Hand-over note: large-scale digital servo

The customer makes control gear for model vehicles. It needs a large-scale digital servo for fifth-scale cars, model boats and small robot arms, where smaller servos stall. It plans on 30,000 a year.

The rating is 70 kg·cm (6.9 N·m) at stall over 180° of travel, on 6.0 to 8.4 V. That is 23 kg hung from a horn hole 30 mm out. Robot users also hold 2 N·m for as long as the battery lasts. Unloaded, 60° at 7.4 V may take 0.18 s. A linkage that jams for a couple of seconds must not burn anything out.

It drops into existing trays. The opening is 66.5 x 30.5 mm, with a lead slot 12 mm wide and 6 mm deep in one end. Four M4 screws sit on 74.4 x 17.4 mm, and the output axis is 17.7 mm from the opening's middle, toward the slot. There is 45 mm of depth below the tray's top face, 25 mm above it to the end of the output, and 90 mm of length on top. The output takes the usual 15-tooth, 7.6 mm horns with an M3 screw. We supply an arm and a disc, tapped M3 for linkages. With both, the mass stays under 250 g.

The lead ends in the three-pin receiver plug at 2.54 mm pitch and must reach a receiver 200 mm away. Pulses are 0.5 to 2.5 ms.

Cars throw water and wet grit at it, though nobody sinks it on purpose. Dealers replace stripped gears, so the gears must come out without unsoldering.

This is a middle-price product: cost matters, but a servo that strips costs them the customer. Their housing moulds must open straight, without side actions, and final assembly is by hand at benches.

---

**What 70 kg·cm asks of a 30 mm body**

The tray fixes most of the outside. I make the body 65.7 x 30 mm, which leaves 0.4 mm at each end of the opening and 0.25 mm at each side. The output stands square to the tray. If the motor stands too, every axis is parallel and plain spur gears will do. A motor on its side would need a bevel or worm stage first, so it stands.

With 1.7 mm walls there is 26.6 mm across for the motor. I take a brushed can 24.4 mm in diameter and 27 mm long: 0.45 Ω, 3.7 mN·m per ampere, 18,900 rpm unloaded at 7.4 V. Sixty degrees in 0.18 s is 56 rpm, so the reduction can't exceed about 340:1. I settle on 302:1, which gives 18,900 / 302 = 63 rpm, or 0.16 s. At 91% for each of four meshes, 69% in all, stall needs 6.9 / (302 × 0.69) = 33 mN·m from the motor. The controller limits the current to 9.3 A: 34.4 mN·m, and just over 7.1 N·m at the output. That current needs only 9.3 × 0.45 = 4.2 V, less than any supply in the range. But the controller also holds the mean current through the plug, and that limit must leave room for a stall at 6.0 V. The full 9.3 A takes 39 W in the cold winding, or 39 / 6.0 = 6.5 A. With 15% assumed for losses in the lead, contacts and bridge, the limit must be 7.5 A. The controller's is still 5.5 A. That gives 33 W, enough for √(33 / 0.45) = 8.6 A in the winding even without losses, and the stall torque falls to 6.6 N·m.

**Four meshes in a short body**

No wheel can be much over 26 mm. Three equal stages would each be 6.7:1. With 13 teeth on the last pinion, its wheel has 87, and to fit it the module drops to 0.3. At its 13 mm radius 7.1 N·m is 545 N, which would stress a 6.5 mm face to 545 / (6.5 × 0.3 × 0.35) = 800 MPa, twice what module 0.7 gives. Four stages let the ratio fall as the torque rises: 12:84, 15:60, 12:48 and 13:35, at modules 0.3, 0.4, 0.5 and 0.7.

A row with an axis for every gear is too long. I fold the train instead. Gears A and C turn on one centre shaft, and gear B turns on a post almost above the motor. The wheels then span 57 mm of the 62.5 mm inside. Wheels that pass over each other lie 0.6 mm apart. Gear B has a hollow hub, so that it can sit over the deck's hood round the motor pinion.

At stall, gear B passes 0.8 N·m at a 3 mm radius, 266 N, and 266 / (3.5 × 0.5 × 0.35) is about 430 MPa. Pinion C passes 2.9 N·m at 4.6 mm, 630 N and about 400 MPa. Brass would yield, so these gears are case-hardened 16MnCr5. The first mesh sees only 19 N, about 130 MPa, so a brass motor pinion runs there on a soft C45 wheel. Pinions and wheels are turned and hobbed separately, because a hob can't run out beside a larger wheel. In gears A, B and C the pinion's teeth are turned down at one end and pressed into a toothed hole in the wheel. The teeth carry the torque, and the 0.02 mm press only holds the pair together.

The centre shaft is 4 mm. Taking gear C's tooth forces as point loads between the bushes, it bends to about 470 MPa. A 3 mm shaft would reach over 1,000 MPa. Much above 4 mm, pinion A has no wall left: its tooth roots are 5.4 mm across. Shaft and post stand still, cut or headed from wire, hardened and ground.

**Holding the output straight**

The 23 kg pulls with 226 N at the spline's end, 9.9 mm above the middle of the upper bearing. To spread the bearings I put the lower one inside the output gear, on a spigot of the deck, 13.7 mm below the upper. The teeth add 7.1 / 0.0115 = 617 N. Each in its own worst direction, the upper bearing takes 389 + 164 = 553 N, and the lower 163 + 453 = 616 N. Open 8 x 16 x 4 mm bearings are rated at 710 N static. That margin is thin, but the shielded kind is 5 mm wide and doesn't fit.

Wheel, shaft, spline and stop stud are one metal-injection-moulded piece in 16MnCr5, so there is no joint between them to carry 7 N·m. The stud meets two lugs in the cover about 5° past the travel.

A potentiometer under the deck reads the output directly, through an acetal coupler with two spring jaws. A magnet and sensor chip wouldn't wear, but this is a middle-price servo, and the potentiometer's 220° covers the travel.

**Heat, housing and water**

At 2.3 N·m the motor takes 3 A and makes 3² × 0.45 = 4 W cold, or 5.5 W at 110 °C. A plastic case would keep that in. The middle case is therefore aluminium, with a cradle round the motor and paste in the 0.25 mm gap. Its section is constant, so it is extruded and sawn, and only the ends and the lead's notch are milled. A die casting would need draft and a dearer tool for the same shape.

The bottom cover, gear deck and gear cover have bosses and pockets on several levels, and at 30,000 a year they are moulded in PA6-GF30. All three tools open straight. The core shuts off in the window where the motor pinion meets wheel A, and the ears' mouths run right through. The upper bearing's seat carries 553 / (16 × 4) = 9 MPa, well within the 100 MPa or so that this plastic bears when moist. Turned brass bushes steady the shaft and post.

Four 2.5 x 45 mm screws from below clamp the whole stack. Two small ones from above hold the cover to the deck while the bottom is off. Moulded rings seal both ends of the aluminium case, and O-rings seal the output and the four long screws, all squeezed by a fifth. The seam under the gear cover is too narrow for a ring and gets non-setting sealant, as do the two top screws.

The control board lies flat under the motor, soldered straight onto its terminals. Three slack wires go up to the potentiometer. The lead leaves through a nitrile grommet squeezed into a notch in the case, in line with the tray's slot. The horns are 6061 aluminium: the disc is turned and the arm milled, and both are broached for the spline.

**Putting it together**

Motor and potentiometer are screwed to the deck, which goes onto the case. Gear A, gear B, the output and gear C drop in from above in that order. A shim sets the end play, and the cover closes the box. The board is soldered and the neutral written from below before the bottom goes on. The bearings' inner rings slide on their seats, so a dealer removes the horn and six screws, lifts the cover and has every gear but the motor's pinion in hand with nothing unsoldered.

**Against the note**

- Stall torque: missed at 6.0 V, with 6.6 N·m at most against 6.9, until the controller's limit is raised to 7.5 A. Then 7.1 N·m is calculated from 6.0 V up with a cold winding. This is only 3% in hand and rests on the assumed efficiency, so it is to be tested.
- 23 kg at 30 mm: the torque for it is missed at 6.0 V and to be tested, as above. The bearings carry the pull in the arm's own plane, the lower one with a factor of 1.15. Each millimetre further out adds 226 / 13.7 = 16 N, so a linkage about 6 mm outside the arm's plane uses up the rating. A stall on the arm's 17 mm hole puts 418 × 23.6 / 13.7 + 164 = 884 N on the upper bearing, so holes nearer than 24 mm need a lower torque limit.
- Travel: met, 180° with stops beyond.
- Speed: 0.16 s calculated, without the time to start or the gears' drag; to be tested.
- Supply: missed at 6.0 V, as above. 7.1 N·m is calculated there too, with a cold winding and 7.5 A through the plug; to be tested. A winding already at 110 °C has about 0.61 Ω and gets only √(39 / 0.61) = 8.0 A at 6.0 V, for 6.1 N·m: still a miss, which needs a stronger motor. The 7.5 A makes nearly twice the heat of 5.5 A in the lead and contacts, which is to be tested over the 2 s of a stall.
- 2 N·m held: the motor's 3 A rating allows 2.3 N·m. At 2 N·m, with 2.6² × 0.61 = 4.1 W, I estimate the winding near 110 °C and the case near 55 °C, to be tested. At 2.3 N·m both are still to be worked out.
- Jam: the controller drops to 3 A after 2 s and cuts out at 80 °C; to be tested.
- Tray: met. 40 mm below (45 allowed), 22.3 mm above to the spline's end (25), 81.6 mm long (90); holes on 74.4 x 17.4 mm, output at 17.7 mm; the grommet, 10 mm wide, stands out 5 mm, inside the 12 x 6 mm slot.
- Horns and plug: met, with 15 teeth on 7.6 mm, M3 threads and sockets at 2.54 mm.
- Pulses: the board can time them, but the controller's program is still to be written; to be tested.
- Mass: about 218 g with both horns, an estimate under the 250 g limit.
- Lead: met, about 250 mm with its plug.
- Water and grit: to be tested. The sealant seam is the weak place, and a dealer must renew it.
- Gear replacement: met for the output and gears A, B and C. The brass pinion stays on the motor, and whether that comes out with the board still soldered on is to be tested.
- Straight-opening moulds and bench assembly: met; parts go in from above or below.
- Cost: not costed.

Two more weak spots remain. There is no slipping clutch, so a crash can go straight into the teeth. For cars I therefore specify a sprung servo saver between the horn and the steering, in the data sheet and in a leaflet packed with the servo, both still to be written. Over its whole stroke it may pass at most 7 N·m to the output. That is no more than the 7.1 N·m of a stall, and below 7.1 × 710 / 616 = 8.2 N·m, where the lower bearing reaches its rating with the pull 30 mm out. What breaks the gears is still to be tested, and if it is less, the saver's limit must come down. The saver is a part of the car and isn't in our box; it adds cost and some give in the steering, and a car without one can still strip the gears. The buyer must still be asked whether that will do; if not, the servo needs a clutch. And the potentiometer's track will wear; its rated life must be checked against the buyer's hours of use, which I don't have yet.

design.py (build123d, millimetres) builds the pieces and their assembly, and ends with product, the parts list, where each made piece names the folder of its shop programs. Its other words: bodies: what moves as one, the first standing still; joins: how the copies of a body hold; joints: a tree, each at 0 in the pose drawn; flexible: thin and springy; couples: gears, screws, belts and cables; cables: drawn only; order: each copy with the way it comes from, and how far; show: about six seconds of the product at work; beside: lies by the product; in_place: wound, tied or threaded where it sits; yearly: how many are made in a year; spec: the ratings, loads, sizes and flows of such a product; drives: what moves each axis; tools: tool points with their payload. Part 1 of 2:

FILE: design.py
"""Large-scale digital servo, 70 kg cm, 180 degrees, 6.0 to 8.4 V."""
import math

from build123d import *


# The housing pieces share one frame: x toward the lead, y across, z up from the bottom cover's underside.
LENGTH, WIDTH, CORNER_R = 65.7, 30, 1.2
CASE_Z, DECK_Z, COVER_Z, TOP_Z = 5, 35, 40, 56.2  # the three seams and the crown
DRAFT = 1
OUTPUT_X = 17.7
FIRST_CENTRES, CENTRES, LAST_CENTRES = 14.4, 15, 17.07
CENTRE_X = OUTPUT_X - LAST_CENTRES
POST_X, MOTOR_X = CENTRE_X - CENTRES, CENTRE_X - FIRST_CENTRES  # the gear post stands over the motor
SCREW_X, SCREW_Y = LENGTH / 2 - 3.5, WIDTH / 2 - 3.5  # case screws
CORNERS = [(i * SCREW_X, j * SCREW_Y) for i in (-1, 1) for j in (-1, 1)]
TOP_SCREW_X, TOP_SCREW_Y, TOP_SCREW_Z = 8.7, 12, 54.8
TOP_SCREW_D, TOP_SCREW_HOLE, TOP_SCREW_PILOT, TOP_SCREW_TUBE, CORE_DRAFT = 1.6, 1.7, 1.25, 3.6, 0.6
CASE_SCREW_D, CASE_SCREW_HOLE = 2.5, 2.7
TOP_SCREWS = [(TOP_SCREW_X, j * TOP_SCREW_Y) for j in (-1, 1)]

# Gear cover
COVER_WALL, ROOF, COVER_PLAY = 1.6, 1.8, 0.05
COVER_DRAFT = 1.5
CROWN_W, LEDGE_R, CREST_R, EDGE_R = 25.4, 1.5, 1.2, 0.2
LEDGE_SLOPE = {-1: 10, 1: 13}  # degrees, toward the motor and toward the lead
RAMP_FOOT_X, RAMP_FOOT_Z, RAMP_TOP_X, RAMP_CHAMFER = -31.2, 49, -20.2, 1.3
NOSE_X, NOSE_Z = 24.7, 50.8
EAR_SPAN, EAR_T, EAR_HOLE, EAR_MOUTH, EAR_PITCH = 81.6, 3.7, 4.6, 3.6, (74.4, 17.4)
EAR_RIB_L, EAR_RIB_W, EAR_RIB_H, EAR_BLEND = 6, 1.4, 2.1, 0.5
BOSS_D, BOSS_H, OPENING_D = 13.5, 0.5, 8.4
LABEL_X, LABEL_SIZE, LABEL_R, LABEL_T = -5.1, (16.2, 20.4), 2, 0.2
SEAT_Z, LUG_Z, STOP_ANGLE = 50.3, 46.1, 95  # undersides of the shaft seats and of the stop lugs

# Inside of the middle case
CASE_WALL, LIP, LIP_CHAMFER, REBATE_R = 1.7, 0.6, 0.25, 1.5
TOP_REBATE, BOTTOM_REBATE = 3.5, 1.5
CRADLE_D, CRADLE_WALL, CRADLE_MOUTH = 24.9, 1.9, 50
SPIGOT_PLAY = 0.1
FLOOR_Z, LAND_Z = DECK_Z - TOP_REBATE, CASE_Z + BOTTOM_REBATE  # the two lands of the case

# Seals: a moulded ring at each end of the middle case, an O-ring on the output and one under each case screw's head, all squeezed by a fifth
# The seam under the gear cover and the heads of the top screws are too narrow for rings, and get a film of non-setting sealant
CORD, SQUEEZED = 1, 0.8
RING_STEP_W, RING_STEP_H, RING_STEP_R, RING_CLING = 1.1, CORD * SQUEEZED, 0.6, 0.1  # a case ring is moulded small by the cling on each side
RING_STEP = (LENGTH - 2 * (LIP + SPIGOT_PLAY + RING_STEP_W), WIDTH - 2 * (LIP + SPIGOT_PLAY + RING_STEP_W))
SCREW_RING_BORE, SCREW_CORD = 2.8, 0.6

# Gear deck
DECK_TOP, RIB_Z, BLOCK_Z = 34, 36.1, 41
HOOD_D, HOOD_Z, POCKET_Z, POST_Z = 10.4, 38.9, 37.2, 42.3
PEDESTAL_D, PEDESTAL_FLARE = 10, 20
GEAR_ROOM = 13  # radius kept free round wheel A
MOTOR_SCREW_Y, MOTOR_SCREW_Z = 8.5, FLOOR_Z + 1.5
MOTOR_SCREWS = [(MOTOR_X, j * MOTOR_SCREW_Y) for j in (-1, 1)]
POT_SCREWS = [(OUTPUT_X, j * 8.7) for j in (-1, 1)]

# Bottom cover
BOTTOM_FLOOR, RECESS, RECESS_H = 1.8, 7, 1.1
CASE_SCREW_Z, CASE_SCREW_L, CASE_SCREW_THREAD, CASE_SCREW_HEAD, BOTTOM_RIM = 1.8, 45, 12, 5.4, 0.8
SCREW_RING_Z = CASE_SCREW_Z + SCREW_CORD * SQUEEZED  # floor of the pocket under a head

# Gears as (module, teeth, profile shift, thinning of a tooth for backlash), 20 degrees pressure angle, 302 to 1 in all
# Meshes, bores, thrust faces and bearings get 1.5 g of synthetic PTFE gear grease as the gears go in
MOTOR_PINION, WHEEL_A = (0.3, 12, 0.4, 0.03), (0.3, 84, -0.4, 0.03)
PINION_A, WHEEL_B = (0.4, 15, 0.5, 0.04), (0.4, 60, -0.5, 0.04)
PINION_B, WHEEL_C = (0.5, 12, 0.4, 0.02), (0.5, 48, -0.4, 0.02)
PINION_C, OUTPUT_WHEEL = (0.7, 13, 0.4, 0.02), (0.7, 35, 0, 0.02)
PRESSURE_ANGLE = 20
GRIP, FLANK_PLAY = 0.02, 0.01  # a press is tight on the diameter only; the flanks of a stub are free
# Wheels that pass over each other lie 0.6 apart, and 0.3 at the ends of their float
MOTOR_PINION_Z, MOTOR_PINION_L, MOTOR_KNURL_D = 34, 2.6, 2.02
GEAR_A_Z, WHEEL_A_T, PINION_A_L, STUB_A_D = 34.6, 1.4, 4.3, 6.5
WHEEL_B_Z, WHEEL_B_T, HUB_B_D, HUB_B_H, HOLLOW_B_D, WEB_B = 36.6, 1.8, 17, 8.9, 12.5, 3
PINION_B_Z, PINION_B_L, STUB_B_L, STUB_B_D = 42.4, 7.3, 3.1, 6.5
PINION_C_Z, PINION_C_L, WHEEL_C_T, STUB_C_D = 39, 10.7, 3.5, 9.8

# The centre shaft and the post stand fast in the deck, and the gears turn on them
SHAFT_BORE, POST_BORE, RUNNING_PLAY, SHAFT_TOP = 4, 3, 0.03, 53.9
SHAFT_D, POST_D, SHAFT_SEAT_D = SHAFT_BORE - RUNNING_PLAY, POST_BORE - RUNNING_PLAY, SHAFT_BORE + GRIP
CENTRE_SHAFT_L, SHAFT_SEAT_L = SHAFT_TOP - FLOOR_Z, 2.8
POST_STUB_D, POST_STUB_L, POST_L = 2, 3.7, SHAFT_TOP - POST_Z
KNURL_GRIP = 0.02  # a blank over its hole in plastic; knurling raises crests 0.2 larger, which bite in
SHAFT_BUSH_SEAT, POST_BUSH_SEAT, COVER_BUSH_L, COVER_POCKET_L, BUSH_FLANGE_W, BUSH_FLANGE_T = 6.3, 5, 3.8, 4, 0.7, 0.5
LOWER_SHAFT_BUSH = (SHAFT_BORE, SHAFT_BUSH_SEAT, DECK_TOP - FLOOR_Z)  # bore, seat, length under the flange
UPPER_SHAFT_BUSH = (SHAFT_BORE, SHAFT_BUSH_SEAT, COVER_BUSH_L)
POST_BUSH_D, POST_BUSH_L = POST_BUSH_SEAT + KNURL_GRIP, COVER_POCKET_L + BUSH_FLANGE_T  # plain, as wheel C's teeth pass close by; it stops on its pocket's floor
LEAD_IN, SMALL_LEAD_IN = 0.3, 0.15

# Output gear; the spline is the 15-tooth, 7.6 mm one of large-scale servos
SPLINE_TEETH, SPLINE_D, SPLINE_ROOT, SPLINE_TOP = 15, 7.6, 6, 62.3
OUTPUT_Z, OUTPUT_FACE, SHOULDER_D, SKIRT_D = 39.1, 6.5, 9, 19.5
# Two open 618/8 bearings (the shielded ones are 5 wide, and don't fit), 13.7 apart: a stall with 23 kg on the arm puts at most 560 N on the upper and 620 N on the lower
BEARING_BORE, BEARING_D, BEARING_W, INNER_RING_D, OUTER_RING_BORE = 8, 16, 4, 10.1, 14
LOWER_BEARING_Z, UPPER_BEARING_Z, BEARING_RELIEF = 36.7, 50.4, 0.3
GEAR_SEAT_D, COVER_SEAT_D = BEARING_D - 0.005, BEARING_D - 0.04  # the outer rings are pressed in
JOURNAL_D, SPIGOT_D = BEARING_BORE - 0.01, BEARING_BORE - 0.02  # the inner rings slide on
SHIM_D, SHIM_T = 10, 0.2  # under the upper bearing, picked from 0.1 to 0.3 to take up the output's end play
GLAND_D, GLAND_H = BEARING_BORE + 2 * CORD * SQUEEZED, 1.2
SPLINE_Z = UPPER_BEARING_Z + BEARING_W + BEARING_RELIEF + GLAND_H
HORN_THREAD, HORN_TAP_DRILL, THREAD_DEPTH, DRILL_DEPTH = 3, 2.5, 7.5, 10  # M3
STOP_R, STOP_L, STOP_W, STOP_H = 9.6, 5, 3.2, 4.1  # the stud on the wheel's face

# Coupler: its base is pressed into the output gear, and two spring jaws hold the sensor's flats with 5 N
COUPLER_Z = LOWER_BEARING_Z + BEARING_W + BEARING_RELIEF
COUPLER_D, COUPLER_FLATS, COUPLER_L, COUPLER_GRIP, COUPLER_WALL = 6, 5, 8, 0.08, 1.25
JAW_L, JAW_ROOM, JAW_NIP, JAW_REACH = 6.2, 0.3, 0.3, 2.2

# Motor and potentiometer
MOTOR_D, MOTOR_L, MOTOR_BOSS_D, MOTOR_SHAFT_D, MOTOR_TAB_Y = 24.4, 27, 7, 2, 8
WINDING_OHMS, LIMIT_AMPS = 0.45, 9.3
POT_SIDE, POT_H, POT_BUSH_D, POT_BUSH_H, POT_SHAFT_D, POT_FLATS = 13, 5.5, 6, 2, 4, 2.8
POT_PIN_X, POT_PIN_PITCH, POT_PIN_L = -5.5, 2.5, 3
POT_PINS = (0, POT_PIN_PITCH, -POT_PIN_PITCH)  # in the order of their pads: the wiper, which is the middle pin, then the track's ends at 5 V and ground
POT_NIP = 0.2  # its screw bosses end short of its back, so that the heads clamp it

# Control board: it lies against the motor's plastic end cap, centred on the rear boss and soldered onto the two terminals
BOARD_FROM, BOARD_TO, BOARD_W, BOARD_T = -20.5, 26.5, 23.6, 1.2
BOARD_Z = FLOOR_Z - MOTOR_L - BOARD_T
PAD_X, PAD_SIZE, PAD_T = 11.5, (20, 16), 1.5
LEAD_PADS = [(24, k * 2.4) for k in (-1, 0, 1)]
POWER_HOLE, TAB_HOLE, SENSOR_HOLE, BOSS_HOLE = 1.2, 1.8, 0.8, MOTOR_BOSS_D + 0.2
MOTOR_PADS = [(MOTOR_X, j * MOTOR_TAB_Y) for j in (1, -1)]
POT_PADS = [(18.3 + k * 2.2, 10.2) for k in range(3)]

# Lead; the plug is the JR servo pattern, three sockets at 2.54 mm pitch
WIRE_D, LEAD_Z = 1.6, 8.8
GROMMET_W, GROMMET_H, GROMMET_L, GROMMET_FLANGE, END_PAD = 8, 4.6, 5, 1, 0.9
GROMMET_OVERSIZE = 1.12  # the notch squeezes its neck onto the cores
PLUG_L, PLUG_W, PLUG_T, PLUG_PITCH = 14, 8, 2.7, 2.54

# Horns
HORN_T, HUB_D, HUB_H, HORN_EDGE, HOLE_EDGE = 4, 12, 3, 0.3, 0.2
SOCKET_DEPTH, SOCKET_TEETH_L, CHIP_ROOM_D, HORN_BORE = 5, 3.5, 8, 3.2
SOCKET_PLAY, SOCKET_RELIEF = 0.01, 0.04  # beside each tooth, and over tips and roots, before coating: a horn slides on and bears on the flanks
DISC_D, DISC_RADII = 38, (11, 16)
ARM_ROOT_R, ARM_TIP_R, ARM_L, ARM_HOLES = 6.6, 5, 31.5, (11, 17, 24, 30)

UP = (Align.CENTER, Align.CENTER, Align.MIN)
DOWN = (Align.CENTER, Align.CENTER, Align.MAX)


def tan(degrees):
    return math.tan(math.radians(degrees))


def polar(r, degrees):
    return r * math.cos(math.radians(degrees)), r * math.sin(math.radians(degrees))


def level(z):
    return Plane.XY.offset(z)


def under(z):
    """A sketch plane at z that looks down."""
    return Plane((0, 0, z), x_dir=(1, 0, 0), z_dir=(0, 0, -1))


def drafted(places, d, root, tip, mode=Mode.ADD, draft=DRAFT):
    """Round bosses or cored holes from the level root to the level tip, d across at the tip."""
    wide, high = d / 2 + abs(tip - root) * tan(draft), abs(tip - root)
    with Locations(*[(x, y, min(root, tip)) for x, y in places]):
        Cone(*((wide, d / 2) if tip > root else (d / 2, wide)), high, align=UP, mode=mode)


def bore(places, d, low, high, mode=Mode.SUBTRACT):
    with Locations(*[(x, y, low) for x, y in places]):
        Cylinder(d / 2, high - low, align=UP, mode=mode)


def lead_in(places, d, z, way, size=LEAD_IN):
    """A 45 degree chamfer at the mouth of a hole that opens upward (way 1) or downward (way -1) at z."""
    with Locations(*[(x, y, z) for x, y in places]):
        Cone(*(d / 2, d / 2 + size)[::way], size, align=DOWN if way > 0 else UP, mode=Mode.SUBTRACT)


def turned(outline, mode=Mode.ADD):
    """Revolves an outline of (radius, z) about the z axis."""
    with BuildSketch(Plane.XZ) as section:
        Polygon(*outline, align=None)
    revolve(section.sketch, Axis.Z, mode=mode)


ORIGIN, OUTPUT_AT, CENTRE_AT, POST_AT, MOTOR_AT = ([(x, 0)] for x in (0, OUTPUT_X, CENTRE_X, POST_X, MOTOR_X))


def tip_d(gear):
    module, teeth, shift, _ = gear
    return module * (teeth + 2 + 2 * shift)


def root_d(gear):
    module, teeth, shift, _ = gear
    return module * (teeth - 2.5 + 2 * shift)


def half_tooth(gear, r, thinned):
    """Half the angle that an involute tooth spans at the radius r."""
    module, teeth, shift, _ = gear
    alpha = math.radians(PRESSURE_ANGLE)
    base = module * teeth / 2 * math.cos(alpha)
    roll = math.acos(base / max(r, base))
    thick = module * (math.pi / 2 + 2 * shift * math.tan(alpha)) - thinned
    return math.degrees(thick / (module * teeth) + math.tan(alpha) - alpha - math.tan(roll) + roll)


def gear_outline(gear, outer=None, inner=None, wider=0.0):
    """Involute teeth with round roots between two diameters, the first tooth on +x."""
    teeth, tip, root = gear[1], (outer or tip_d(gear)) / 2, (inner or root_d(gear)) / 2
    foot, thinned = root + gear[0] / 4, gear[3] - wider
    radii = [foot + (tip - foot) * k / 4 for k in range(5)]
    with BuildSketch() as outline:
        with BuildLine():
            for at in (360 / teeth * k for k in range(teeth)):
                rising, falling = ([polar(r, at + side * half_tooth(gear, r, thinned)) for r in radii] for side in (-1, 1))
                Spline(rising)
                ThreePointArc(rising[-1], polar(tip, at), falling[-1])
                Spline(falling[::-1])
                ThreePointArc(falling[0], polar(root, at + 180 / teeth), polar(foot, at + 360 / teeth - half_tooth(gear, foot, thinned)))
        make_face()
    return outline.sketch


def toothed_bore(pinion):
    """The smallest diameter of a wheel's toothed hole."""
    return root_d(pinion) + pinion[0] / 10


def toothed_hole(pinion, stub):
    """The hole in a wheel that grips the shortened teeth of its pinion on their tips."""
    return gear_outline(pinion, stub - GRIP, toothed_bore(pinion), FLANK_PLAY)


def spline_points(play=0.0, relief=0.0):
    tip, root = SPLINE_D / 2 + relief, SPLINE_ROOT / 2 + relief
    flank = ((root, -8.5), (tip - 0.15, -4.5), (tip, -2.5), (tip, 2.5), (tip - 0.15, 4.5), (root, 8.5))
    return [polar(r, 360 / SPLINE_TEETH * k + a + math.copysign(math.degrees(play / r), a)) for k in range(SPLINE_TEETH) for r, a in flank]


def flatted(d, flats):
    with BuildSketch() as outline:
        Circle(d / 2)
        Rectangle(flats, d + 1, mode=Mode.INTERSECT)
    return outline.sketch


def ledge_z(x):
    """The ledges of the gear cover fall both ways from the top screws."""
    return TOP_Z - abs(x - TOP_SCREW_X) * tan(LEDGE_SLOPE[1 if x > TOP_SCREW_X else -1])


def side_shape(outline, width):
    """An outline of (x, z), drawn across the servo."""
    with BuildPart() as shape:
        with BuildSketch(Plane.XZ):
            Polygon(*outline, align=None)
        extrude(amount=width / 2, both=True)
    return shape.part


def under_ledges(drop):
    end = LENGTH / 2 + 1
    return side_shape([(-end, COVER_Z - 1), (end, COVER_Z - 1), *[(x, ledge_z(x) - drop) for x in (end, TOP_SCREW_X, -end)]], WIDTH + 2)


def cover_skin():
    """The gear cover's outside, without its ears."""
    end = LENGTH / 2
    with BuildPart() as block:
        with BuildSketch(level(COVER_Z)):
            RectangleRounded(LENGTH, WIDTH, CORNER_R)
        extrude(amount=TOP_Z - COVER_Z, taper=COVER_DRAFT)
    with BuildPart() as skin:
        add(block.part)
        crown = [(-end, COVER_Z), (end, COVER_Z), (end, NOSE_Z), (NOSE_X, TOP_Z), (RAMP_TOP_X, TOP_Z), (RAMP_FOOT_X, RAMP_FOOT_Z), (-end, RAMP_FOOT_Z)]
        add(side_shape(crown, WIDTH + 2), mode=Mode.INTERSECT)
        fillet([e for e in skin.edges().filter_by(Axis.Y) if e.center().Z > TOP_Z - 0.01], CREST_R)
        # ledges, blended into the crown's sides
        with BuildPart(mode=Mode.PRIVATE) as ledges:
            for way in (-1, 1):
                with BuildSketch(Plane((TOP_SCREW_X, 0, TOP_Z), x_dir=(0, way, 0), z_dir=(way, 0, -tan(LEDGE_SLOPE[way])))) as notch:
                    Polygon((CROWN_W / 2 + 0.2, 0), (WIDTH, 0), (WIDTH, 9), (CROWN_W / 2 - 0.3, 9), align=None)
                    fillet(notch.vertices().sort_by_distance((0, 0, 0))[0], LEDGE_R)
                    mirror(about=Plane.YZ)
                extrude(amount=LENGTH)
        add(ledges.part, mode=Mode.SUBTRACT)
        # bevels along the ramp, which run out on the ledges
        with BuildPart(mode=Mode.PRIVATE) as bevels:
            with BuildSketch(Plane((RAMP_FOOT_X, 0, RAMP_FOOT_Z), x_dir=(0, 1, 0), z_dir=(RAMP_TOP_X - RAMP_FOOT_X, 0, TOP_Z - RAMP_FOOT_Z))):
                Polygon((CROWN_W / 2 - 2 * RAMP_CHAMFER, 0.7 * RAMP_CHAMFER), (CROWN_W / 2 + RAMP_CHAMFER, -1.4 * RAMP_CHAMFER), (CROWN_W / 2 + RAMP_CHAMFER, 1), align=None)
                mirror(about=Plane.YZ)
            extrude(amount=20)
            add(under_ledges(-0.05), mode=Mode.SUBTRACT)
        add(bevels.part, mode=Mode.SUBTRACT)
        fillet([e for e in skin.edges() if e.length > 20 and abs(e.center().Y) > WIDTH / 2 - 0.6 and e.center().Z > NOSE_Z], EDGE_R)
        fillet([e for e in skin.edges() if e.length > 8 and abs(abs(e.center().Y) - CROWN_W / 2) < 0.3 and e.center().Z > TOP_Z - 0.1], EDGE_R)
    return skin.part


def cover_room():
    """The room for the gears, less the bosses, ribs and lugs that hang in it."""
    end = LENGTH / 2
    with BuildPart() as room:
        with BuildSketch(level(COVER_Z)):
            RectangleRounded(LENGTH - 2 * COVER_WALL, WIDTH - 2 * COVER_WALL, 0.8)
        extrude(amount=TOP_Z - ROOF - COVER_Z, taper=DRAFT)
        with BuildPart(mode=Mode.PRIVATE) as ceiling:
            add(under_ledges(ROOF + 0.1))
            with BuildSketch(level(COVER_Z)):
                Rectangle(LENGTH, CROWN_W - 2 * ROOF)
            extrude(amount=TOP_Z - COVER_Z, taper=DRAFT)
            low = TOP_Z - ROOF
            add(side_shape([(-end, COVER_Z), (end, COVER_Z), (end, NOSE_Z - 1.9), (NOSE_X - 0.4, low), (RAMP_TOP_X + 0.6, low), (RAMP_FOOT_X + 0.6, RAMP_FOOT_Z - ROOF), (-end, RAMP_FOOT_Z - ROOF)], WIDTH), mode=Mode.INTERSECT)
        add(ceiling.part, mode=Mode.INTERSECT)
        # corner bosses for the case screws
        with BuildSketch(under(TOP_Z)):
            with Locations(*[(x + math.copysign(1.2, x), y + math.copysign(1.2, y)) for x, y in CORNERS]):
                RectangleRounded(7.6, 7.6, 2.6)
        extrude(amount=TOP_Z - BLOCK_Z, taper=DRAFT, mode=Mode.SUBTRACT)
        # seats of the bushes, the bearing and the top screws, tied by ribs
        for place, seat in ((POST_AT, POST_BUSH_SEAT), (CENTRE_AT, SHAFT_BUSH_SEAT), (OUTPUT_AT, BEARING_D)):
            drafted(place, seat + 3.4, TOP_Z, SEAT_Z, Mode.SUBTRACT)
        drafted(TOP_SCREWS, 6.4, TOP_Z, SEAT_Z + 1.5, Mode.SUBTRACT)
        with BuildSketch(under(TOP_Z)):
            with Locations(((POST_X + OUTPUT_X) / 2, 0)):
                Rectangle(OUTPUT_X - POST_X, 1.3)
            with Locations(*POST_AT, *CENTRE_AT, *OUTPUT_AT):
                Rectangle(1.3, WIDTH)
        extrude(amount=TOP_Z - SEAT_Z - 0.3, taper=DRAFT, mode=Mode.SUBTRACT)
        drafted(TOP_SCREWS, TOP_SCREW_TUBE, SEAT_Z + 1.5, COVER_Z, Mode.SUBTRACT, CORE_DRAFT)  # the top screws clamp through these onto the deck
        # buttressed lugs that meet the output's stud just past the travel, cut back round wheel C and the bearing's way in
        with BuildPart(mode=Mode.SUBTRACT):
            for along, behind, size in ((10.6, 3.2, (8.4, 3.4)), (10.3, 6.4, (2.4, 4.4))):
                with BuildSketch(under(TOP_Z)):
                    with Locations(*OUTPUT_AT):
                        with Locations(*[Rot(0, 0, j * STOP_ANGLE) * Pos(along, j * behind) for j in (-1, 1)]):
                            RectangleRounded(*size, 0.6)
                extrude(amount=TOP_Z - LUG_Z, taper=DRAFT)
            noses = [Pos(OUTPUT_X, 0) * Rot(0, 0, j * STOP_ANGLE) * Pos(STOP_R, j * (STOP_L - STOP_W) / 2) for j in (-1, 1)]
            drafted([(nose.position.X, nose.position.Y) for nose in noses], STOP_W + 0.1, LUG_Z, SEAT_Z, Mode.SUBTRACT, CORE_DRAFT)
            drafted(CENTRE_AT, tip_d(WHEEL_C) + 0.8, LUG_Z, SEAT_Z + 1.5, Mode.SUBTRACT)
            drafted(OUTPUT_AT, BEARING_D + 0.8, LUG_Z, SEAT_Z, Mode.SUBTRACT)
    return room.part


def make_gear_cover():
    with BuildPart() as cover:
        # ears, each with two open holes and a rib
        with BuildSketch(level(COVER_Z)):
            RectangleRounded(EAR_SPAN, WIDTH, CORNER_R)
        extrude(amount=EAR_T, taper=COVER_DRAFT)
        fillet(cover.edges().group_by(Axis.Z)[-1], 2 * EDGE_R)
        add(cover_skin())
        with BuildPart():  # from each ear into its end wall
            foot, wall = COVER_Z + EAR_T, LENGTH / 2 - EAR_T * tan(COVER_DRAFT)
            with BuildSketch(Plane.XZ):
                with Locations((wall, foot)):
                    Rectangle(2 * EAR_BLEND, 2 * EAR_BLEND)
                with Locations((wall + EAR_BLEND, foot + EAR_BLEND)):
                    Circle(EAR_BLEND + 0.01, mode=Mode.SUBTRACT)
                mirror(about=Plane.YZ)
            extrude(amount=WIDTH / 2 - CORNER_R, both=True)
        holes = [(i * EAR_PITCH[0] / 2, j * EAR_PITCH[1] / 2) for i in (-1, 1) for j in (-1, 1)]
        drafted(holes, EAR_HOLE, COVER_Z + EAR_T, COVER_Z, Mode.SUBTRACT)
        with BuildSketch(under(COVER_Z + EAR_T)):
            with Locations(*[(x + math.copysign(EAR_HOLE / 2, x), y) for x, y in holes]):
                Rectangle(EAR_HOLE, EAR_MOUTH + 0.1)
        extrude(amount=EAR_T, taper=DRAFT, mode=Mode.SUBTRACT)
        with BuildPart(mode=Mode.PRIVATE) as ribs:
            foot, root = COVER_Z + EAR_T, LENGTH / 2 - 0.5
            add(side_shape([(root, foot), (root + EAR_RIB_L + 0.5, foot), (root, foot + EAR_RIB_H)], EAR_RIB_W))
            mirror(about=Plane.YZ)
        add(ribs.part)
        drafted(OUTPUT_AT, BOSS_D, TOP_Z - BOSS_H, TOP_Z + BOSS_H, draft=30)
        with BuildSketch(level(TOP_Z)):
            with Locations((LABEL_X, 0)):
                RectangleRounded(LABEL_SIZE[0] + 0.2, LABEL_SIZE[1] + 0.2, LABEL_R + 0.1)
        extrude(amount=-LABEL_T, mode=Mode.SUBTRACT)
        add(cover_room(), mode=Mode.SUBTRACT)
        # output: bearing seat with its shoulder on the outer ring, gland of the shaft ring, opening
        bore(OUTPUT_AT, COVER_SEAT_D, SEAT_Z, UPPER_BEARING_Z + BEARING_W)
        lead_in(OUTPUT_AT, COVER_SEAT_D, SEAT_Z, -1)
        bore(OUTPUT_AT, OUTER_RING_BORE, SEAT_Z, SPLINE_Z - GLAND_H)
        bore(OUTPUT_AT, GLAND_D, SEAT_Z, SPLINE_Z)
        bore(OUTPUT_AT, OPENING_D, SPLINE_Z, TOP_Z + BOSS_H)
        for place, seat in ((POST_AT, POST_BUSH_SEAT), (CENTRE_AT, SHAFT_BUSH_SEAT)):
            bore(place, seat, SEAT_Z, SEAT_Z + COVER_POCKET_L)
            lead_in(place, seat, SEAT_Z, -1)
        # screw holes
        drafted(TOP_SCREWS, 4, TOP_Z, TOP_SCREW_Z, Mode.SUBTRACT)
        drafted(TOP_SCREWS, TOP_SCREW_HOLE, COVER_Z, TOP_SCREW_Z, Mode.SUBTRACT, CORE_DRAFT)
        for corner in CORNERS:
            drafted([corner], 1.95, BLOCK_Z, min(ledge_z(corner[0]) - 1.5, 49.5), Mode.SUBTRACT, 0.5)
        lead_in(CORNERS, 2, BLOCK_Z, -1, 0.4)
    return cover.part


def case_spigot(plane, depth):
    """The spigot that enters the case's rebate, with the step for a case ring."""
    inset = 2 * (LIP + SPIGOT_PLAY)
    with BuildSketch(plane) as wide:
        RectangleRounded(LENGTH - inset, WIDTH - inset, REBATE_R)
    extrude(wide.sketch, depth - RING_STEP_H)
    with BuildSketch(plane) as narrow:
        RectangleRounded(*RING_STEP, RING_STEP_R)
    extrude(narrow.sketch, depth)


def make_gear_deck():
    with BuildPart() as deck:
        with BuildSketch(level(DECK_Z)):
            RectangleRounded(LENGTH, WIDTH, CORNER_R)
        extrude(amount=COVER_Z - DECK_Z, taper=DRAFT)
        chamfer(deck.edges().group_by(Axis.Z)[-1], 0.15)  # the seam
        case_spigot(under(DECK_Z), TOP_REBATE)
        with BuildSketch(under(COVER_Z)):
            RectangleRounded(LENGTH - 2 * COVER_WALL, WIDTH - 2 * COVER_WALL, 0.8)
        extrude(amount=COVER_Z - DECK_TOP, taper=DRAFT, mode=Mode.SUBTRACT)
        # corner blocks, which stand up into the cover and locate it
        with BuildPart(mode=Mode.PRIVATE) as blocks:
            with BuildSketch(under(BLOCK_Z)):
                with Locations(*CORNERS):
                    RectangleRounded(5, 5, 0.8)
            extrude(amount=BLOCK_Z - DECK_TOP, taper=-DRAFT)
            with BuildSketch(level(COVER_Z)):
                Rectangle(LENGTH + 2, WIDTH + 2)
                RectangleRounded(LENGTH - 2 * (COVER_WALL + COVER_PLAY), WIDTH - 2 * (COVER_WALL + COVER_PLAY), 0.8, mode=Mode.SUBTRACT)
            extrude(amount=BLOCK_Z - COVER_Z, mode=Mode.SUBTRACT)
        add(blocks.part)
        # hood over the motor pinion, output pedestal, screw bosses and ribs, all cut back round wheel A
        with BuildPart(mode=Mode.PRIVATE) as fittings:
            drafted(MOTOR_AT, HOOD_D, DECK_TOP, HOOD_Z)
            drafted(POST_AT, 6, HOOD_Z, POST_Z, draft=5)
            drafted(OUTPUT_AT, PEDESTAL_D, DECK_TOP, LOWER_BEARING_Z, draft=PEDESTAL_FLARE)
            drafted(TOP_SCREWS, 3.8, DECK_TOP, COVER_Z)
            with BuildPart(mode=Mode.PRIVATE) as arc_rib:
                drafted(CENTRE_AT, 2 * GEAR_ROOM + 3.2, DECK_TOP, RIB_Z)
                with Locations((TOP_SCREW_X, 0, DECK_TOP)):
                    Box(LENGTH, WIDTH, COVER_Z, align=(Align.MIN, Align.CENTER, Align.MIN), mode=Mode.INTERSECT)
            add(arc_rib.part)
            with BuildSketch(level(DECK_TOP)):
                with Locations(((OUTPUT_X + LENGTH / 2 - 1) / 2, 0)):
                    Rectangle(LENGTH / 2 - 1 - OUTPUT_X, 1.8)
                with Locations(*OUTPUT_AT):
                    Rectangle(1.8, WIDTH - 2)
            extrude(amount=RIB_Z - DECK_TOP, taper=DRAFT)
            drafted(CENTRE_AT, 2 * GEAR_ROOM, POST_Z, DECK_TOP, Mode.SUBTRACT)
        add(fittings.part)
        bore(OUTPUT_AT, SPIGOT_D, LOWER_BEARING_Z, LOWER_BEARING_Z + BEARING_W - 0.2, Mode.ADD)  # carries the lower bearing
        chamfer([e for e in deck.edges().filter_by(GeomType.CIRCLE) if abs(2 * e.radius - SPIGOT_D) < 0.01 and e.arc_center.Z > LOWER_BEARING_Z + 1], LEAD_IN)
        # nest and screw bosses of the potentiometer
        with BuildSketch(under(FLOOR_Z)):
            with Locations(*OUTPUT_AT):
                RectangleRounded(POT_SIDE + 2.6, POT_SIDE + 2.6, 1.5)
        extrude(amount=2.5, taper=DRAFT)
        drafted(POT_SCREWS, 4, FLOOR_Z, FLOOR_Z - POT_H + POT_NIP)
        with BuildSketch(level(FLOOR_Z - 2.5)):
            with Locations(*OUTPUT_AT):
                RectangleRounded(POT_SIDE + 0.2, POT_SIDE + 0.2, 0.5)
        extrude(amount=2.5, taper=DRAFT, mode=Mode.SUBTRACT)
        # bores
        drafted(MOTOR_AT, MOTOR_BOSS_D + 0.02, FLOOR_Z, POCKET_Z, Mode.SUBTRACT, 0.5)
        lead_in(MOTOR_AT, MOTOR_BOSS_D + 0.1, FLOOR_Z, -1)
        bore(POST_AT, POST_STUB_D - KNURL_GRIP, POST_Z - POST_STUB_L - 0.2, POST_Z)
        bore(CENTRE_AT, SHAFT_BUSH_SEAT, FLOOR_Z, DECK_TOP)
        lead_in(CENTRE_AT, SHAFT_BUSH_SEAT, DECK_TOP, 1)
        bore(OUTPUT_AT, POT_BUSH_D + 0.1, FLOOR_Z, FLOOR_Z + POT_BUSH_H + 0.2)
        lead_in(OUTPUT_AT, POT_BUSH_D + 0.1, FLOOR_Z, -1)
        drafted(OUTPUT_AT, POT_SHAFT_D + 0.3, FLOOR_Z, LOWER_BEARING_Z + BEARING_W, Mode.SUBTRACT, 0.5)
        bore(CORNERS, CASE_SCREW_HOLE, FLOOR_Z, BLOCK_Z)
        bore(MOTOR_SCREWS, 2.7, FLOOR_Z, DECK_TOP)
        bore(MOTOR_SCREWS, 5.4, MOTOR_SCREW_Z, DECK_TOP)
        bore(TOP_SCREWS, TOP_SCREW_PILOT, FLOOR_Z, COVER_Z)
        lead_in(TOP_SCREWS, TOP_SCREW_PILOT, COVER_Z, 1, 0.2)
        bore(POT_SCREWS, 1.6, FLOOR_Z - POT_H, DECK_TOP - 1)
    return deck.part


def case_profile():
    """The extruded section: walls, screw channels in the corners and the motor's cradle."""
    channel_r, inside = WIDTH / 2 - CASE_WALL - SCREW_Y, LENGTH / 2 - CASE_WALL
    with BuildSketch() as voids:
        RectangleRounded(2 * inside, WIDTH - 2 * CASE_WALL, channel_r)
        with Locations((-inside, 0), (inside, 0)):
            RectangleRounded(2 * END_PAD, 2 * (SCREW_Y - channel_r), 0.8, mode=Mode.SUBTRACT)
        with BuildSketch(mode=Mode.SUBTRACT):
            with Locations(*MOTOR_AT):
                Circle(CRADLE_D / 2 + CRADLE_WALL)
                Polygon((0, 0), polar(WIDTH, 180 - CRADLE_MOUTH), polar(WIDTH, 180 + CRADLE_MOUTH), align=None, mode=Mode.SUBTRACT)
        with Locations(*MOTOR_AT):
            Circle(CRADLE_D / 2)
        fillet([v for v in voids.vertices() if abs(math.hypot(v.X - MOTOR_X, v.Y) - CRADLE_D / 2 - CRADLE_WALL / 2) < CRADLE_WALL / 2 + 0.01], 0.5)
    with BuildSketch() as profile:
        RectangleRounded(LENGTH, WIDTH, CORNER_R)
        add(voids.sketch, mode=Mode.SUBTRACT)
    return profile.sketch


def make_middle_case():
    with BuildPart() as case:
        with BuildSketch(level(CASE_Z)):
            add(case_profile())
        extrude(amount=DECK_Z - CASE_Z)
        for end, depth in ((level(CASE_Z), BOTTOM_REBATE), (under(DECK_Z), TOP_REBATE)):
            with BuildSketch(end):
                RectangleRounded(LENGTH - 2 * LIP, WIDTH - 2 * LIP, REBATE_R)
            extrude(amount=depth, mode=Mode.SUBTRACT)
        chamfer([e for face in case.faces().sort_by(Axis.Z)[:1] + case.faces().sort_by(Axis.Z)[-1:] for e in face.inner_wires()[0].edges()], LIP_CHAMFER)
        with Locations((LENGTH / 2, 0, CASE_Z)):  # notch for the grommet
            Box(8, GROMMET_W, LEAD_Z + GROMMET_H / 2 - CASE_Z, align=UP, mode=Mode.SUBTRACT)
    return case.part


def make_bottom_cover():
    inset = 2 * (LIP + SPIGOT_PLAY + RING_STEP_W + BOTTOM_RIM)
    with BuildPart() as cover:
        with BuildSketch(under(CASE_Z)):
            RectangleRounded(LENGTH, WIDTH, CORNER_R)
        extrude(amount=CASE_Z, taper=DRAFT)
        fillet(cover.edges().group_by(Axis.Z)[0], 0.3)
        case_spigot(level(CASE_Z), BOTTOM_REBATE)
        with BuildPart(mode=Mode.SUBTRACT):  # the tray, less the screw bosses
            with BuildSketch(under(LAND_Z)):
                RectangleRounded(LENGTH - inset, WIDTH - inset, 1)
            extrude(amount=LAND_Z - BOTTOM_FLOOR, taper=DRAFT)
            drafted(CORNERS, 9.6, BOTTOM_FLOOR, CASE_SCREW_Z + BOTTOM_FLOOR, Mode.SUBTRACT)
            drafted(CORNERS, 5.6, BOTTOM_FLOOR, LAND_Z, Mode.SUBTRACT)
        with BuildSketch():
            with GridLocations(LENGTH, WIDTH, 2, 2):
                RectangleRounded(2 * RECESS, 2 * RECESS, 2.5)
        extrude(amount=RECESS_H, taper=10, mode=Mode.SUBTRACT)
        drafted(CORNERS, CASE_SCREW_HEAD + 0.2, 0, CASE_SCREW_Z, Mode.SUBTRACT)
        bore(CORNERS, SCREW_RING_BORE + 2 * SCREW_CORD, 0, SCREW_RING_Z)
        bore(CORNERS, CASE_SCREW_HOLE, 0, LAND_Z)
    return cover.part


def make_label():
    with BuildPart() as label:
        with BuildSketch():
            RectangleRounded(*LABEL_SIZE, LABEL_R)
        extrude(amount=LABEL_T)
    return label.part


def make_output_gear():
    """Origin: on the underside of the wheel."""
    skirt, socket, seat, neck, top = (z - OUTPUT_Z for z in (LOWER_BEARING_Z, COUPLER_Z, UPPER_BEARING_Z - SHIM_T, SPLINE_Z, SPLINE_TOP))
    with BuildPart() as gear:
        extrude(gear_outline(OUTPUT_WHEEL), OUTPUT_FACE)
        turned([(0, OUTPUT_FACE), (SHOULDER_D / 2 + 0.3, OUTPUT_FACE), (SHOULDER_D / 2 + 0.05, OUTPUT_FACE + 0.15), (SHOULDER_D / 2, seat), (JOURNAL_D / 2, seat), (JOURNAL_D / 2, neck - 0.2), (SPLINE_D / 2, neck + 0.1), (0, neck + 0.1)])
        with BuildPart():
            with BuildSketch(level(neck)):
                Polygon(*spline_points(), align=None)
            extrude(amount=top - neck)
            turned([(SPLINE_D / 2 - 0.4, top), (SPLINE_D / 2 + 0.1, top - 0.5), (SPLINE_D / 2 + 0.1, top)], Mode.SUBTRACT)
        # stop stud
        with BuildSketch(level(OUTPUT_FACE)):
            with Locations((STOP_R, 0)):
                SlotOverall(STOP_L, STOP_W, rotation=90)
        extrude(amount=STOP_H, taper=CORE_DRAFT)
        # underside: skirt with the seat of the lower bearing, socket of the coupler
        drafted(ORIGIN, SKIRT_D, 0, skirt)
        bore(ORIGIN, GEAR_SEAT_D, skirt, skirt + BEARING_W)
        lead_in(ORIGIN, GEAR_SEAT_D, skirt, -1)
        bore(ORIGIN, OUTER_RING_BORE, skirt, socket)
        extrude(Pos(0, 0, socket) * flatted(COUPLER_D, COUPLER_FLATS), COUPLER_L, mode=Mode.SUBTRACT)
        # thread for the horn screw
        turned([(0, top), (HORN_THREAD / 2 + 0.3, top), (HORN_THREAD / 2, top - 0.3), (HORN_THREAD / 2, top - THREAD_DEPTH), (HORN_TAP_DRILL / 2, top - THREAD_DEPTH), (HORN_TAP_DRILL / 2, top - DRILL_DEPTH), (0, top - DRILL_DEPTH - HORN_TAP_DRILL / 2 / tan(59))], Mode.SUBTRACT)
    return gear.part


def pinion(gear, length, hole, stub_d=0, stub_l=0):
    """A pinion; at its lower end the teeth are turned down to a stub that is pressed into the wheel."""
    with BuildPart() as part:
        extrude(gear_outline(gear), length)
        bore(ORIGIN, hole, 0, length)
        lead_in(ORIGIN, hole, 0, -1, SMALL_LEAD_IN)
        if stub_l:
            turned([(stub_d / 2 - 0.2, 0), (tip_d(gear), 0), (tip_d(gear), stub_l), (stub_d / 2, stub_l), (stub_d / 2, 0.2)], Mode.SUBTRACT)
            lead_in(ORIGIN, hole, length, 1, SMALL_LEAD_IN)
    return part.part


def make_motor_pinion():
    return pinion(MOTOR_PINION, MOTOR_PINION_L, MOTOR_SHAFT_D)


def make_pinion_a():
    return pinion(PINION_A, PINION_A_L, SHAFT_BORE, STUB_A_D, WHEEL_A_T)


def make_pinion_b():
    return pinion(PINION_B, PINION_B_L, POST_BORE, STUB_B_D, STUB_B_L)


def make_pinion_c():
    return pinion(PINION_C, PINION_C_L, SHAFT_BORE, STUB_C_D, WHEEL_C_T)


def flat_wheel(gear, thick, its_pinion, stub_d):
    with BuildPart() as wheel:
        extrude(gear_outline(gear), thick)
        extrude(toothed_hole(its_pinion, stub_d), thick, mode=Mode.SUBTRACT)
        lead_in(ORIGIN, toothed_bore(its_pinion), thick, 1)
    return wheel.part


def make_wheel_a():
    return flat_wheel(WHEEL_A, WHEEL_A_T, PINION_A, STUB_A_D)


def make_wheel_b():
    with BuildPart() as wheel:
        extrude(gear_outline(WHEEL_B), WHEEL_B_T)
        turned([(0, WHEEL_B_T), (HUB_B_D / 2, WHEEL_B_T), (HUB_B_D / 2, HUB_B_H - LEAD_IN), (HUB_B_D / 2 - LEAD_IN, HUB_B_H), (0, HUB_B_H)])
        fillet([e for e in wheel.edges().filter_by(GeomType.CIRCLE) if abs(2 * e.radius - HUB_B_D) < 0.01 and abs(e.arc_center.Z - WHEEL_B_T) < 0.01], 0.4)
        bore(ORIGIN, HOLLOW_B_D, 0, HUB_B_H - WEB_B)  # clears the deck's hood
        lead_in(ORIGIN, HOLLOW_B_D, 0, -1)
        extrude(toothed_hole(PINION_B, STUB_B_D), HUB_B_H, mode=Mode.SUBTRACT)
        lead_in(ORIGIN, toothed_bore(PINION_B), HUB_B_H, 1)
    return wheel.part


def make_wheel_c():
    return flat_wheel(WHEEL_C, WHEEL_C_T, PINION_C, STUB_C_D)


def make_gear_post():
    """Its stub is knurled; the knurl is drawn as its plain blank"""
    stub, r = POST_STUB_D / 2, POST_D / 2
    with BuildPart() as post:
        turned([(0, -POST_STUB_L), (stub - 0.2, -POST_STUB_L), (stub, 0.4 - POST_STUB_L), (stub, 0), (r, 0), (r, POST_L - LEAD_IN), (r - LEAD_IN, POST_L), (0, POST_L)])
    return post.part


def make_centre_shaft():
    seat, r = SHAFT_SEAT_D / 2, SHAFT_D / 2
    with BuildPart() as shaft:
        turned([(0, 0), (seat - LEAD_IN, 0), (seat, LEAD_IN), (seat, SHAFT_SEAT_L), (r, SHAFT_SEAT_L), (r, CENTRE_SHAFT_L - LEAD_IN), (r - LEAD_IN, CENTRE_SHAFT_L), (0, CENTRE_SHAFT_L)])
    return shaft.part


def flanged_bush(hole, seat, length):
    """Its seat is knurled; the knurl is drawn as its plain blank"""
    r, flange = (seat + KNURL_GRIP) / 2, seat / 2 + BUSH_FLANGE_W
    with BuildPart() as bush:
        turned([(0, -length), (r - 0.2, -length), (r, 0.4 - length), (r, 0), (flange, 0), (flange, BUSH_FLANGE_T), (0, BUSH_FLANGE_T)])
        bore(ORIGIN, hole, -length, BUSH_FLANGE_T)
        lead_in(ORIGIN, hole, BUSH_FLANGE_T, 1, SMALL_LEAD_IN)
    return bush.part


def make_lower_shaft_bush():
    return flanged_bush(*LOWER_SHAFT_BUSH)


def make_upper_shaft_bush():
    return flanged_bush(*UPPER_SHAFT_BUSH)


def make_post_bush():
    """Alike at both ends. Its middle is knurled; the knurl is drawn as its plain blank"""
    with BuildPart() as bush:
        Cylinder(POST_BUSH_D / 2, POST_BUSH_L, align=UP)
        chamfer(bush.edges().filter_by(GeomType.CIRCLE), LEAD_IN)
        bore(ORIGIN, POST_BORE, 0, POST_BUSH_L)
        lead_in(ORIGIN, POST_BORE, 0, -1, SMALL_LEAD_IN)
        lead_in(ORIGIN, POST_BORE, POST_BUSH_L, 1, SMALL_LEAD_IN)
    return bush.part


def make_coupler():
    """Origin: between the tips of the jaws."""
    gap = (POT_FLATS - JAW_NIP) / 2
    with BuildPart() as coupler:
        extrude(flatted(COUPLER_D - 2 * JAW_ROOM, COUPLER_FLATS - 2 * JAW_ROOM), JAW_L)
        extrude(Pos(0, 0, JAW_L) * flatted(COUPLER_D + COUPLER_GRIP, COUPLER_FLATS + COUPLER_GRIP), COUPLER_L - JAW_L)
        chamfer(coupler.edges().group_by(Axis.Z)[-1], LEAD_IN)
        with BuildSketch(Plane.XZ):  # the slot; its flared mouth turns the sensor's shaft into line
            Polygon((gap + 0.45, 0), (gap, 0.8), (gap, JAW_L), (-gap, JAW_L), (-gap, 0.8), (-gap - 0.45, 0), align=None)
        extrude(amount=COUPLER_D, both=True, mode=Mode.SUBTRACT)
        extrude(Pos(0, 0, JAW_L) * flatted(COUPLER_D - 2 * COUPLER_WALL, COUPLER_FLATS - 2 * COUPLER_WALL), COUPLER_L - JAW_L, mode=Mode.SUBTRACT)  # cored
    return coupler.part


def board_outline():
    with BuildSketch() as outline:
        with Locations(((BOARD_FROM + BOARD_TO) / 2, 0)):
            Rectangle(BOARD_TO - BOARD_FROM, BOARD_W)
        with Locations(*CORNERS[2:]):
            Circle(5.2, mode=Mode.SUBTRACT)
        with Locations(*MOTOR_AT):
            Circle(BOSS_HOLE / 2, mode=Mode.SUBTRACT)
    return outline.sketch


def make_control_board():
    with BuildPart() as board:
        extrude(board_outline(), BOARD_T)
        bore(LEAD_PADS, POWER_HOLE, 0, BOARD_T)
        bore(MOTOR_PADS, TAB_HOLE, 0, BOARD_T)
        bore(POT_PADS, SENSOR_HOLE, 0, BOARD_T)
    return board.part


def make_case_ring():
    """Moulded to the outline of its step, which it clings to while the case is closed."""
    grown = CORD - 2 * RING_CLING
    with BuildPart() as ring:
        with BuildSketch(mode=Mode.PRIVATE) as path:
            RectangleRounded(RING_STEP[0] + grown, RING_STEP[1] + grown, RING_STEP_R + grown / 2)
        with BuildSketch(Plane.YZ):
            with Locations(((RING_STEP[1] + grown) / 2, 0)):
                Circle(CORD / 2)
        sweep(path=path.wire())
    return ring.part


def make_insulating_pad():
    with BuildPart() as pad:
        with BuildSketch():
            RectangleRounded(*PAD_SIZE, 2)
        extrude(amount=PAD_T)
    return pad.part


def wire_slot():
    with BuildSketch(Plane.YZ) as slot:
        SlotOverall(3 * WIRE_D, WIRE_D)
    return slot.sketch


def make_grommet():
    """Drawn as moulded, before the notch squeezes it. Origin: on the lead's axis, in the outer face of the case."""
    wall, skirt = CASE_WALL + END_PAD, LEAD_Z - CASE_Z
    with BuildPart() as grommet:
        with BuildSketch(Plane.YZ):
            RectangleRounded(GROMMET_W, GROMMET_H, 1)
        extrude(amount=GROMMET_L)
        fillet(grommet.edges().group_by(Axis.X)[-1], 0.5)
        with Locations((-wall / 2, 0, 0)):
            Box(wall, GROMMET_W * GROMMET_OVERSIZE, GROMMET_H * GROMMET_OVERSIZE)  # the neck
        with Locations((-LIP / 2, 0, -skirt)):
            Box(LIP, GROMMET_W * GROMMET_OVERSIZE, skirt, align=UP)  # fills the gap in the case's lip
        with BuildSketch(Plane.YZ):
            RectangleRounded(GROMMET_W + 2 * GROMMET_FLANGE, 2 * skirt, 1)
        extrude(amount=GROMMET_FLANGE)
        with BuildSketch(Plane.YZ.offset(-wall)):
            with Locations((0, GROMMET_FLANGE / 2)):
                RectangleRounded(GROMMET_W + 2 * GROMMET_FLANGE, GROMMET_H + GROMMET_FLANGE, 0.5)
        extrude(amount=-GROMMET_FLANGE)
        extrude(wire_slot(), 2 * GROMMET_L, both=True, mode=Mode.SUBTRACT)
    return grommet.part


def horn_hub():
    """The hub of a horn, with the socket for the 15-tooth spline and chip room under it."""
    top = HORN_T + HUB_H
    turned([(0, HORN_T), (HUB_D / 2, HORN_T), (HUB_D / 2, top - HORN_EDGE), (HUB_D / 2 - HORN_EDGE, top), (0, top)])
    with BuildSketch(level(top)) as socket:
        Polygon(*spline_points(SOCKET_PLAY, SOCKET_RELIEF), align=None)
    extrude(socket.sketch, -SOCKET_TEETH_L, mode=Mode.SUBTRACT)
    lead_in(ORIGIN, SPLINE_ROOT + 2 * SOCKET_RELIEF, top, 1, 0.5)
    bore(ORIGIN, CHIP_ROOM_D, top - SOCKET_DEPTH, top - SOCKET_TEETH_L)
    bore(ORIGIN, HORN_BORE, 0, top)


DISC_HOLES = [polar(r, 90 * k) for k in range(4) for r in DISC_RADII]


def make_disc_horn():
    with BuildPart() as horn:
        Cylinder(DISC_D / 2, HORN_T, align=UP)
        chamfer(horn.edges().filter_by(GeomType.CIRCLE), HORN_EDGE)
        horn_hub()
        bore(DISC_HOLES, HORN_THREAD, 0, HORN_T)
        lead_in(DISC_HOLES, HORN_THREAD, HORN_T, 1, HOLE_EDGE)
    return horn.part


def arm_tangent():
    """The angle at which the arm's sides touch its two round ends."""
    return math.degrees(math.acos((ARM_ROOT_R - ARM_TIP_R) / ARM_L))


def make_arm_horn():
    (rx, ry), (tx, ty) = polar(ARM_ROOT_R, arm_tangent()), polar(ARM_TIP_R, arm_tangent())
    with BuildPart() as horn:
        with BuildSketch():
            with BuildLine():
                ThreePointArc((rx, ry), (-ARM_ROOT_R, 0), (rx, -ry))
                Line((rx, -ry), (ARM_L + tx, -ty))
                ThreePointArc((ARM_L + tx, -ty), (ARM_L + ARM_TIP_R, 0), (ARM_L + tx, ty))
                Line((ARM_L + tx, ty), (rx, ry))
            make_face()
        extrude(amount=HORN_T)
        chamfer(horn.edges().group_by(Axis.Z)[0] + horn.edges().group_by(Axis.Z)[-1], HORN_EDGE)
        horn_hub()
        bore([(x, 0) for x in ARM_HOLES], HORN_THREAD, 0, HORN_T)
        lead_in([(x, 0) for x in ARM_HOLES], HORN_THREAD, HORN_T, 1, HOLE_EDGE)
    return horn.part


# Bought parts

def make_motor():
    with BuildPart() as motor:
        Cylinder(MOTOR_D / 2, MOTOR_L, align=DOWN)
        fillet(motor.edges().filter_by(GeomType.CIRCLE), 0.8)
        bore(ORIGIN, MOTOR_BOSS_D, -MOTOR_L - 1.7, 1.7, Mode.ADD)  # bearing bosses
        with Locations((0, MOTOR_TAB_Y, -MOTOR_L), (0, -MOTOR_TAB_Y, -MOTOR_L)):
            Box(1.5, 0.4, 2.2, align=DOWN)  # terminals
        bore(ORIGIN, MOTOR_SHAFT_D + 0.04, -MOTOR_L, 1.7)
        bore([(0, y) for _, y in MOTOR_SCREWS], 2.5, -3.5, 0)
        bore([polar(7, 30)], 2.2, -1, 0)  # vent
    return motor.part

def make_motor_shaft():
    with BuildPart() as shaft:
        bore(ORIGIN, MOTOR_SHAFT_D, -MOTOR_L, MOTOR_PINION_Z + MOTOR_PINION_L - FLOOR_Z, Mode.ADD)
        bore(ORIGIN, MOTOR_KNURL_D, MOTOR_PINION_Z - FLOOR_Z, MOTOR_PINION_Z + MOTOR_PINION_L - FLOOR_Z, Mode.ADD)  # knurled for the pinion
        chamfer(shaft.edges().group_by(Axis.Z)[-1], 0.2)
    return shaft.part


def make_potentiometer():
    with BuildPart() as pot:
        with BuildSketch():
            RectangleRounded(POT_SIDE, POT_SIDE, 1)
        extrude(amount=-POT_H)
        Cylinder(POT_BUSH_D / 2, POT_BUSH_H, align=UP)
        bore(ORIGIN, POT_SHAFT_D + 0.04, -3, POT_BUSH_H)
        with Locations(*[(POT_PIN_X, k * POT_PIN_PITCH, -POT_H) for k in (-1, 0, 1)]):
            Box(0.4, 1, POT_PIN_L, align=DOWN)
    return pot.part


def make_potentiometer_shaft():
    with BuildPart() as shaft:
        bore(ORIGIN, POT_SHAFT_D, -3, COUPLER_Z - 1 - FLOOR_Z, Mode.ADD)
        extrude(flatted(POT_SHAFT_D, POT_FLATS), COUPLER_Z + JAW_REACH - FLOOR_Z)
        chamfer(shaft.edges().group_by(Axis.Z)[-1], 0.2)
    return shaft.part


def inner_ring():
    with BuildPart() as ring:
        Cylinder(INNER_RING_D / 2, BEARING_W, align=UP)
        bore(ORIGIN, BEARING_BORE, 0, BEARING_W)
    return ring.part


def outer_ring():
    web, race, r = INNER_RING_D / 2 + 0.02, OUTER_RING_BORE / 2, BEARING_D / 2
    with BuildPart() as ring:
        turned([(web, 0.4), (race, 0.4), (race, 0), (r - 0.2, 0), (r, 0.2), (r, BEARING_W - 0.2), (r - 0.2, BEARING_W), (race, BEARING_W), (race, BEARING_W - 0.4), (web, BEARING_W - 0.4)])
    return ring.part


def make_lower_bearing_inner_ring():
    return inner_ring()


def make_lower_bearing_outer_ring():
    return outer_ring()


def make_upper_bearing_inner_ring():
    return inner_ring()


def make_upper_bearing_outer_ring():
    return outer_ring()


def make_shim():
    with BuildPart() as shim:
        Cylinder(SHIM_D / 2, SHIM_T, align=UP)
        bore(ORIGIN, BEARING_BORE + 0.1, 0, SHIM_T)
    return shim.part


def o_ring(inside, cord):
    with BuildPart() as ring:
        Torus((inside + cord) / 2, cord / 2)
    return ring.part


def make_shaft_ring():
    return o_ring(BEARING_BORE, CORD)


def make_case_screw_ring():
    return o_ring(SCREW_RING_BORE, SCREW_CORD)


def pan_screw(d, length, head_d, head_h, point):
    """A pan head screw with a cross recess."""
    with BuildPart() as screw:
        Cylinder(head_d / 2, head_h, align=UP)
        fillet(screw.edges().group_by(Axis.Z)[-1], min(0.55 * head_h, 0.2 * head_d))
        turned([(0, -length), (d / 2 - point / 2, -length), (d / 2, point - length), (d / 2, 0), (0, 0)])
        for turn in (0, 90):
            with BuildSketch(Plane.XZ.rotated((0, 0, turn))):
                Polygon((-0.55 * d, head_h), (-0.15 * d, 0.2 * head_h), (0.15 * d, 0.2 * head_h), (0.55 * d, head_h), align=None)
            extrude(amount=0.12 * d, both=True, mode=Mode.SUBTRACT)
    return screw.part


def make_case_screw():
    return pan_screw(CASE_SCREW_D, CASE_SCREW_L, CASE_SCREW_HEAD, 1.6, 1)


def make_top_screw():
    return pan_screw(TOP_SCREW_D, 20, 3.1, 1.33, 1.3)


def make_motor_screw():
    return pan_screw(2.5, 4, 5, 2.1, 0.4)


def make_potentiometer_screw():
    return pan_screw(2, 6, 6, 1.4, 1)


def make_horn_screw():
    """Packed with the horns, with a locking patch on its thread"""
    with BuildPart() as screw:
        Cylinder(5.5 / 2, 3, align=UP)
        chamfer(screw.edges().group_by(Axis.Z)[-1], 0.25)
        Cylinder(HORN_THREAD / 2, 8, align=DOWN)
        chamfer(screw.edges().group_by(Axis.Z)[0], 0.35)
        with BuildSketch(level(3)):
            RegularPolygon(2.5 / 2, 6, major_radius=False)
        extrude(amount=-1.6, mode=Mode.SUBTRACT)
    return screw.part


def make_plug():
    """Origin: the middle of the face where the wires enter; the pins come in from +x."""
    sockets = [k * PLUG_PITCH for k in (-1, 0, 1)]
    with BuildPart() as plug:
        with BuildSketch(Plane.YZ) as section:
            Rectangle(PLUG_W, PLUG_T)
            chamfer(section.vertices().group_by(Axis.Y)[0], 0.4)  # the key
        extrude(amount=PLUG_L)
        with BuildSketch(Plane.YZ):
            RectangleRounded(PLUG_W + 0.9, PLUG_T, 0.2)
        extrude(amount=4.5)  # the grip
        with Locations(*[(0, y, 0) for y in sockets]):
            Box(2 * (PLUG_L - 1), 1.9, 1.8, mode=Mode.SUBTRACT)
            Box(2 * PLUG_L, 1.1, 1.1, mode=Mode.SUBTRACT)
        with BuildSketch(level(PLUG_T / 2)):  # a window and a latch for each contact
            with Locations(*[(7.8, y) for y in sockets]):
                Rectangle(5.6, 1.8)
            with Locations(*[(6.8, y) for y in sockets]):
                Rectangle(3.6, 1.1, mode=Mode.SUBTRACT)
        extrude(amount=-PLUG_T / 2, mode=Mode.SUBTRACT)
    return plug.part


def make_plug_contact():
    with BuildPart() as contact:
        with Locations((PLUG_L - 1, 0, 0)):
            Box(4.4, 1.9, 1.8, align=(Align.MAX, Align.CENTER, Align.CENTER))
            Box(PLUG_L - 3, 1.4, 1.4, align=(Align.MAX, Align.CENTER, Align.CENTER))  # the crimp
            Box(8, 0.7, 0.7, mode=Mode.SUBTRACT)
    return contact.part


def make_twist_tie():
    with BuildPart() as tie:
        with BuildLine() as coil:
            Helix(2.1, 5.7, 4.2, center=(0, 0, -3.15))
        with BuildSketch(Plane(coil.line @ 0, z_dir=coil.line % 0)):
            Circle(0.65)
        sweep(is_frenet=True)
    return tie.part


def meshed(gear, toward, mate, mate_turn):
    """The turn at which a gear's teeth fall into its mate's gaps; toward is the direction of the mate."""
    mate_phase = (toward + 180 - mate_turn) * mate[1] / 360
    return (toward - (0.5 - mate_phase) * 360 / gear[1]) % (360 / gear[1])


TURN_C = meshed(PINION_C, 0, OUTPUT_WHEEL, 0)
TURN_B = meshed(PINION_B, 0, WHEEL_C, TURN_C)
TURN_A = meshed(PINION_A, 180, WHEEL_B, TURN_B)
TURN_MOTOR = meshed(MOTOR_PINION, 0, WHEEL_A, TURN_A)

SERVO = Location(Plane((0, 0, WIDTH / 2), x_dir=(0, 1, 0), z_dir=(1, 0, 0)))
PLUG = Location(Plane((46.8, 71.3, 4), x_dir=(0.85, -0.24, 0.47), z_dir=(-0.47, 0.05, 0.88)))
TIE = Location(Plane((17, 61.3, 8.5), z_dir=(1, 0.12, -0.15)))
FLIP = Rot(180, 0, 0)


def at(x, y, z, turn=0):
    return SERVO * Pos(x, y, z) * Rot(0, 0, turn)


def point(x, y, z):
    return [z, x, y + WIDTH / 2]


def way(x, y, z):
    return [z, x, y]


if __name__ == "__main__":
    case_ring, case_screw_ring, contact = make_case_ring(), make_case_screw_ring(), make_plug_contact()
    case_screw, top_screw, motor_screw, pot_screw = make_case_screw(), make_top_screw(), make_motor_screw(), make_potentiometer_screw()
    assembly = Compound(children=[
        SERVO * make_middle_case(),  # Middle case-1
        SERVO * make_gear_deck(),  # Gear deck-1
        SERVO * make_gear_cover(),  # Gear cover-1
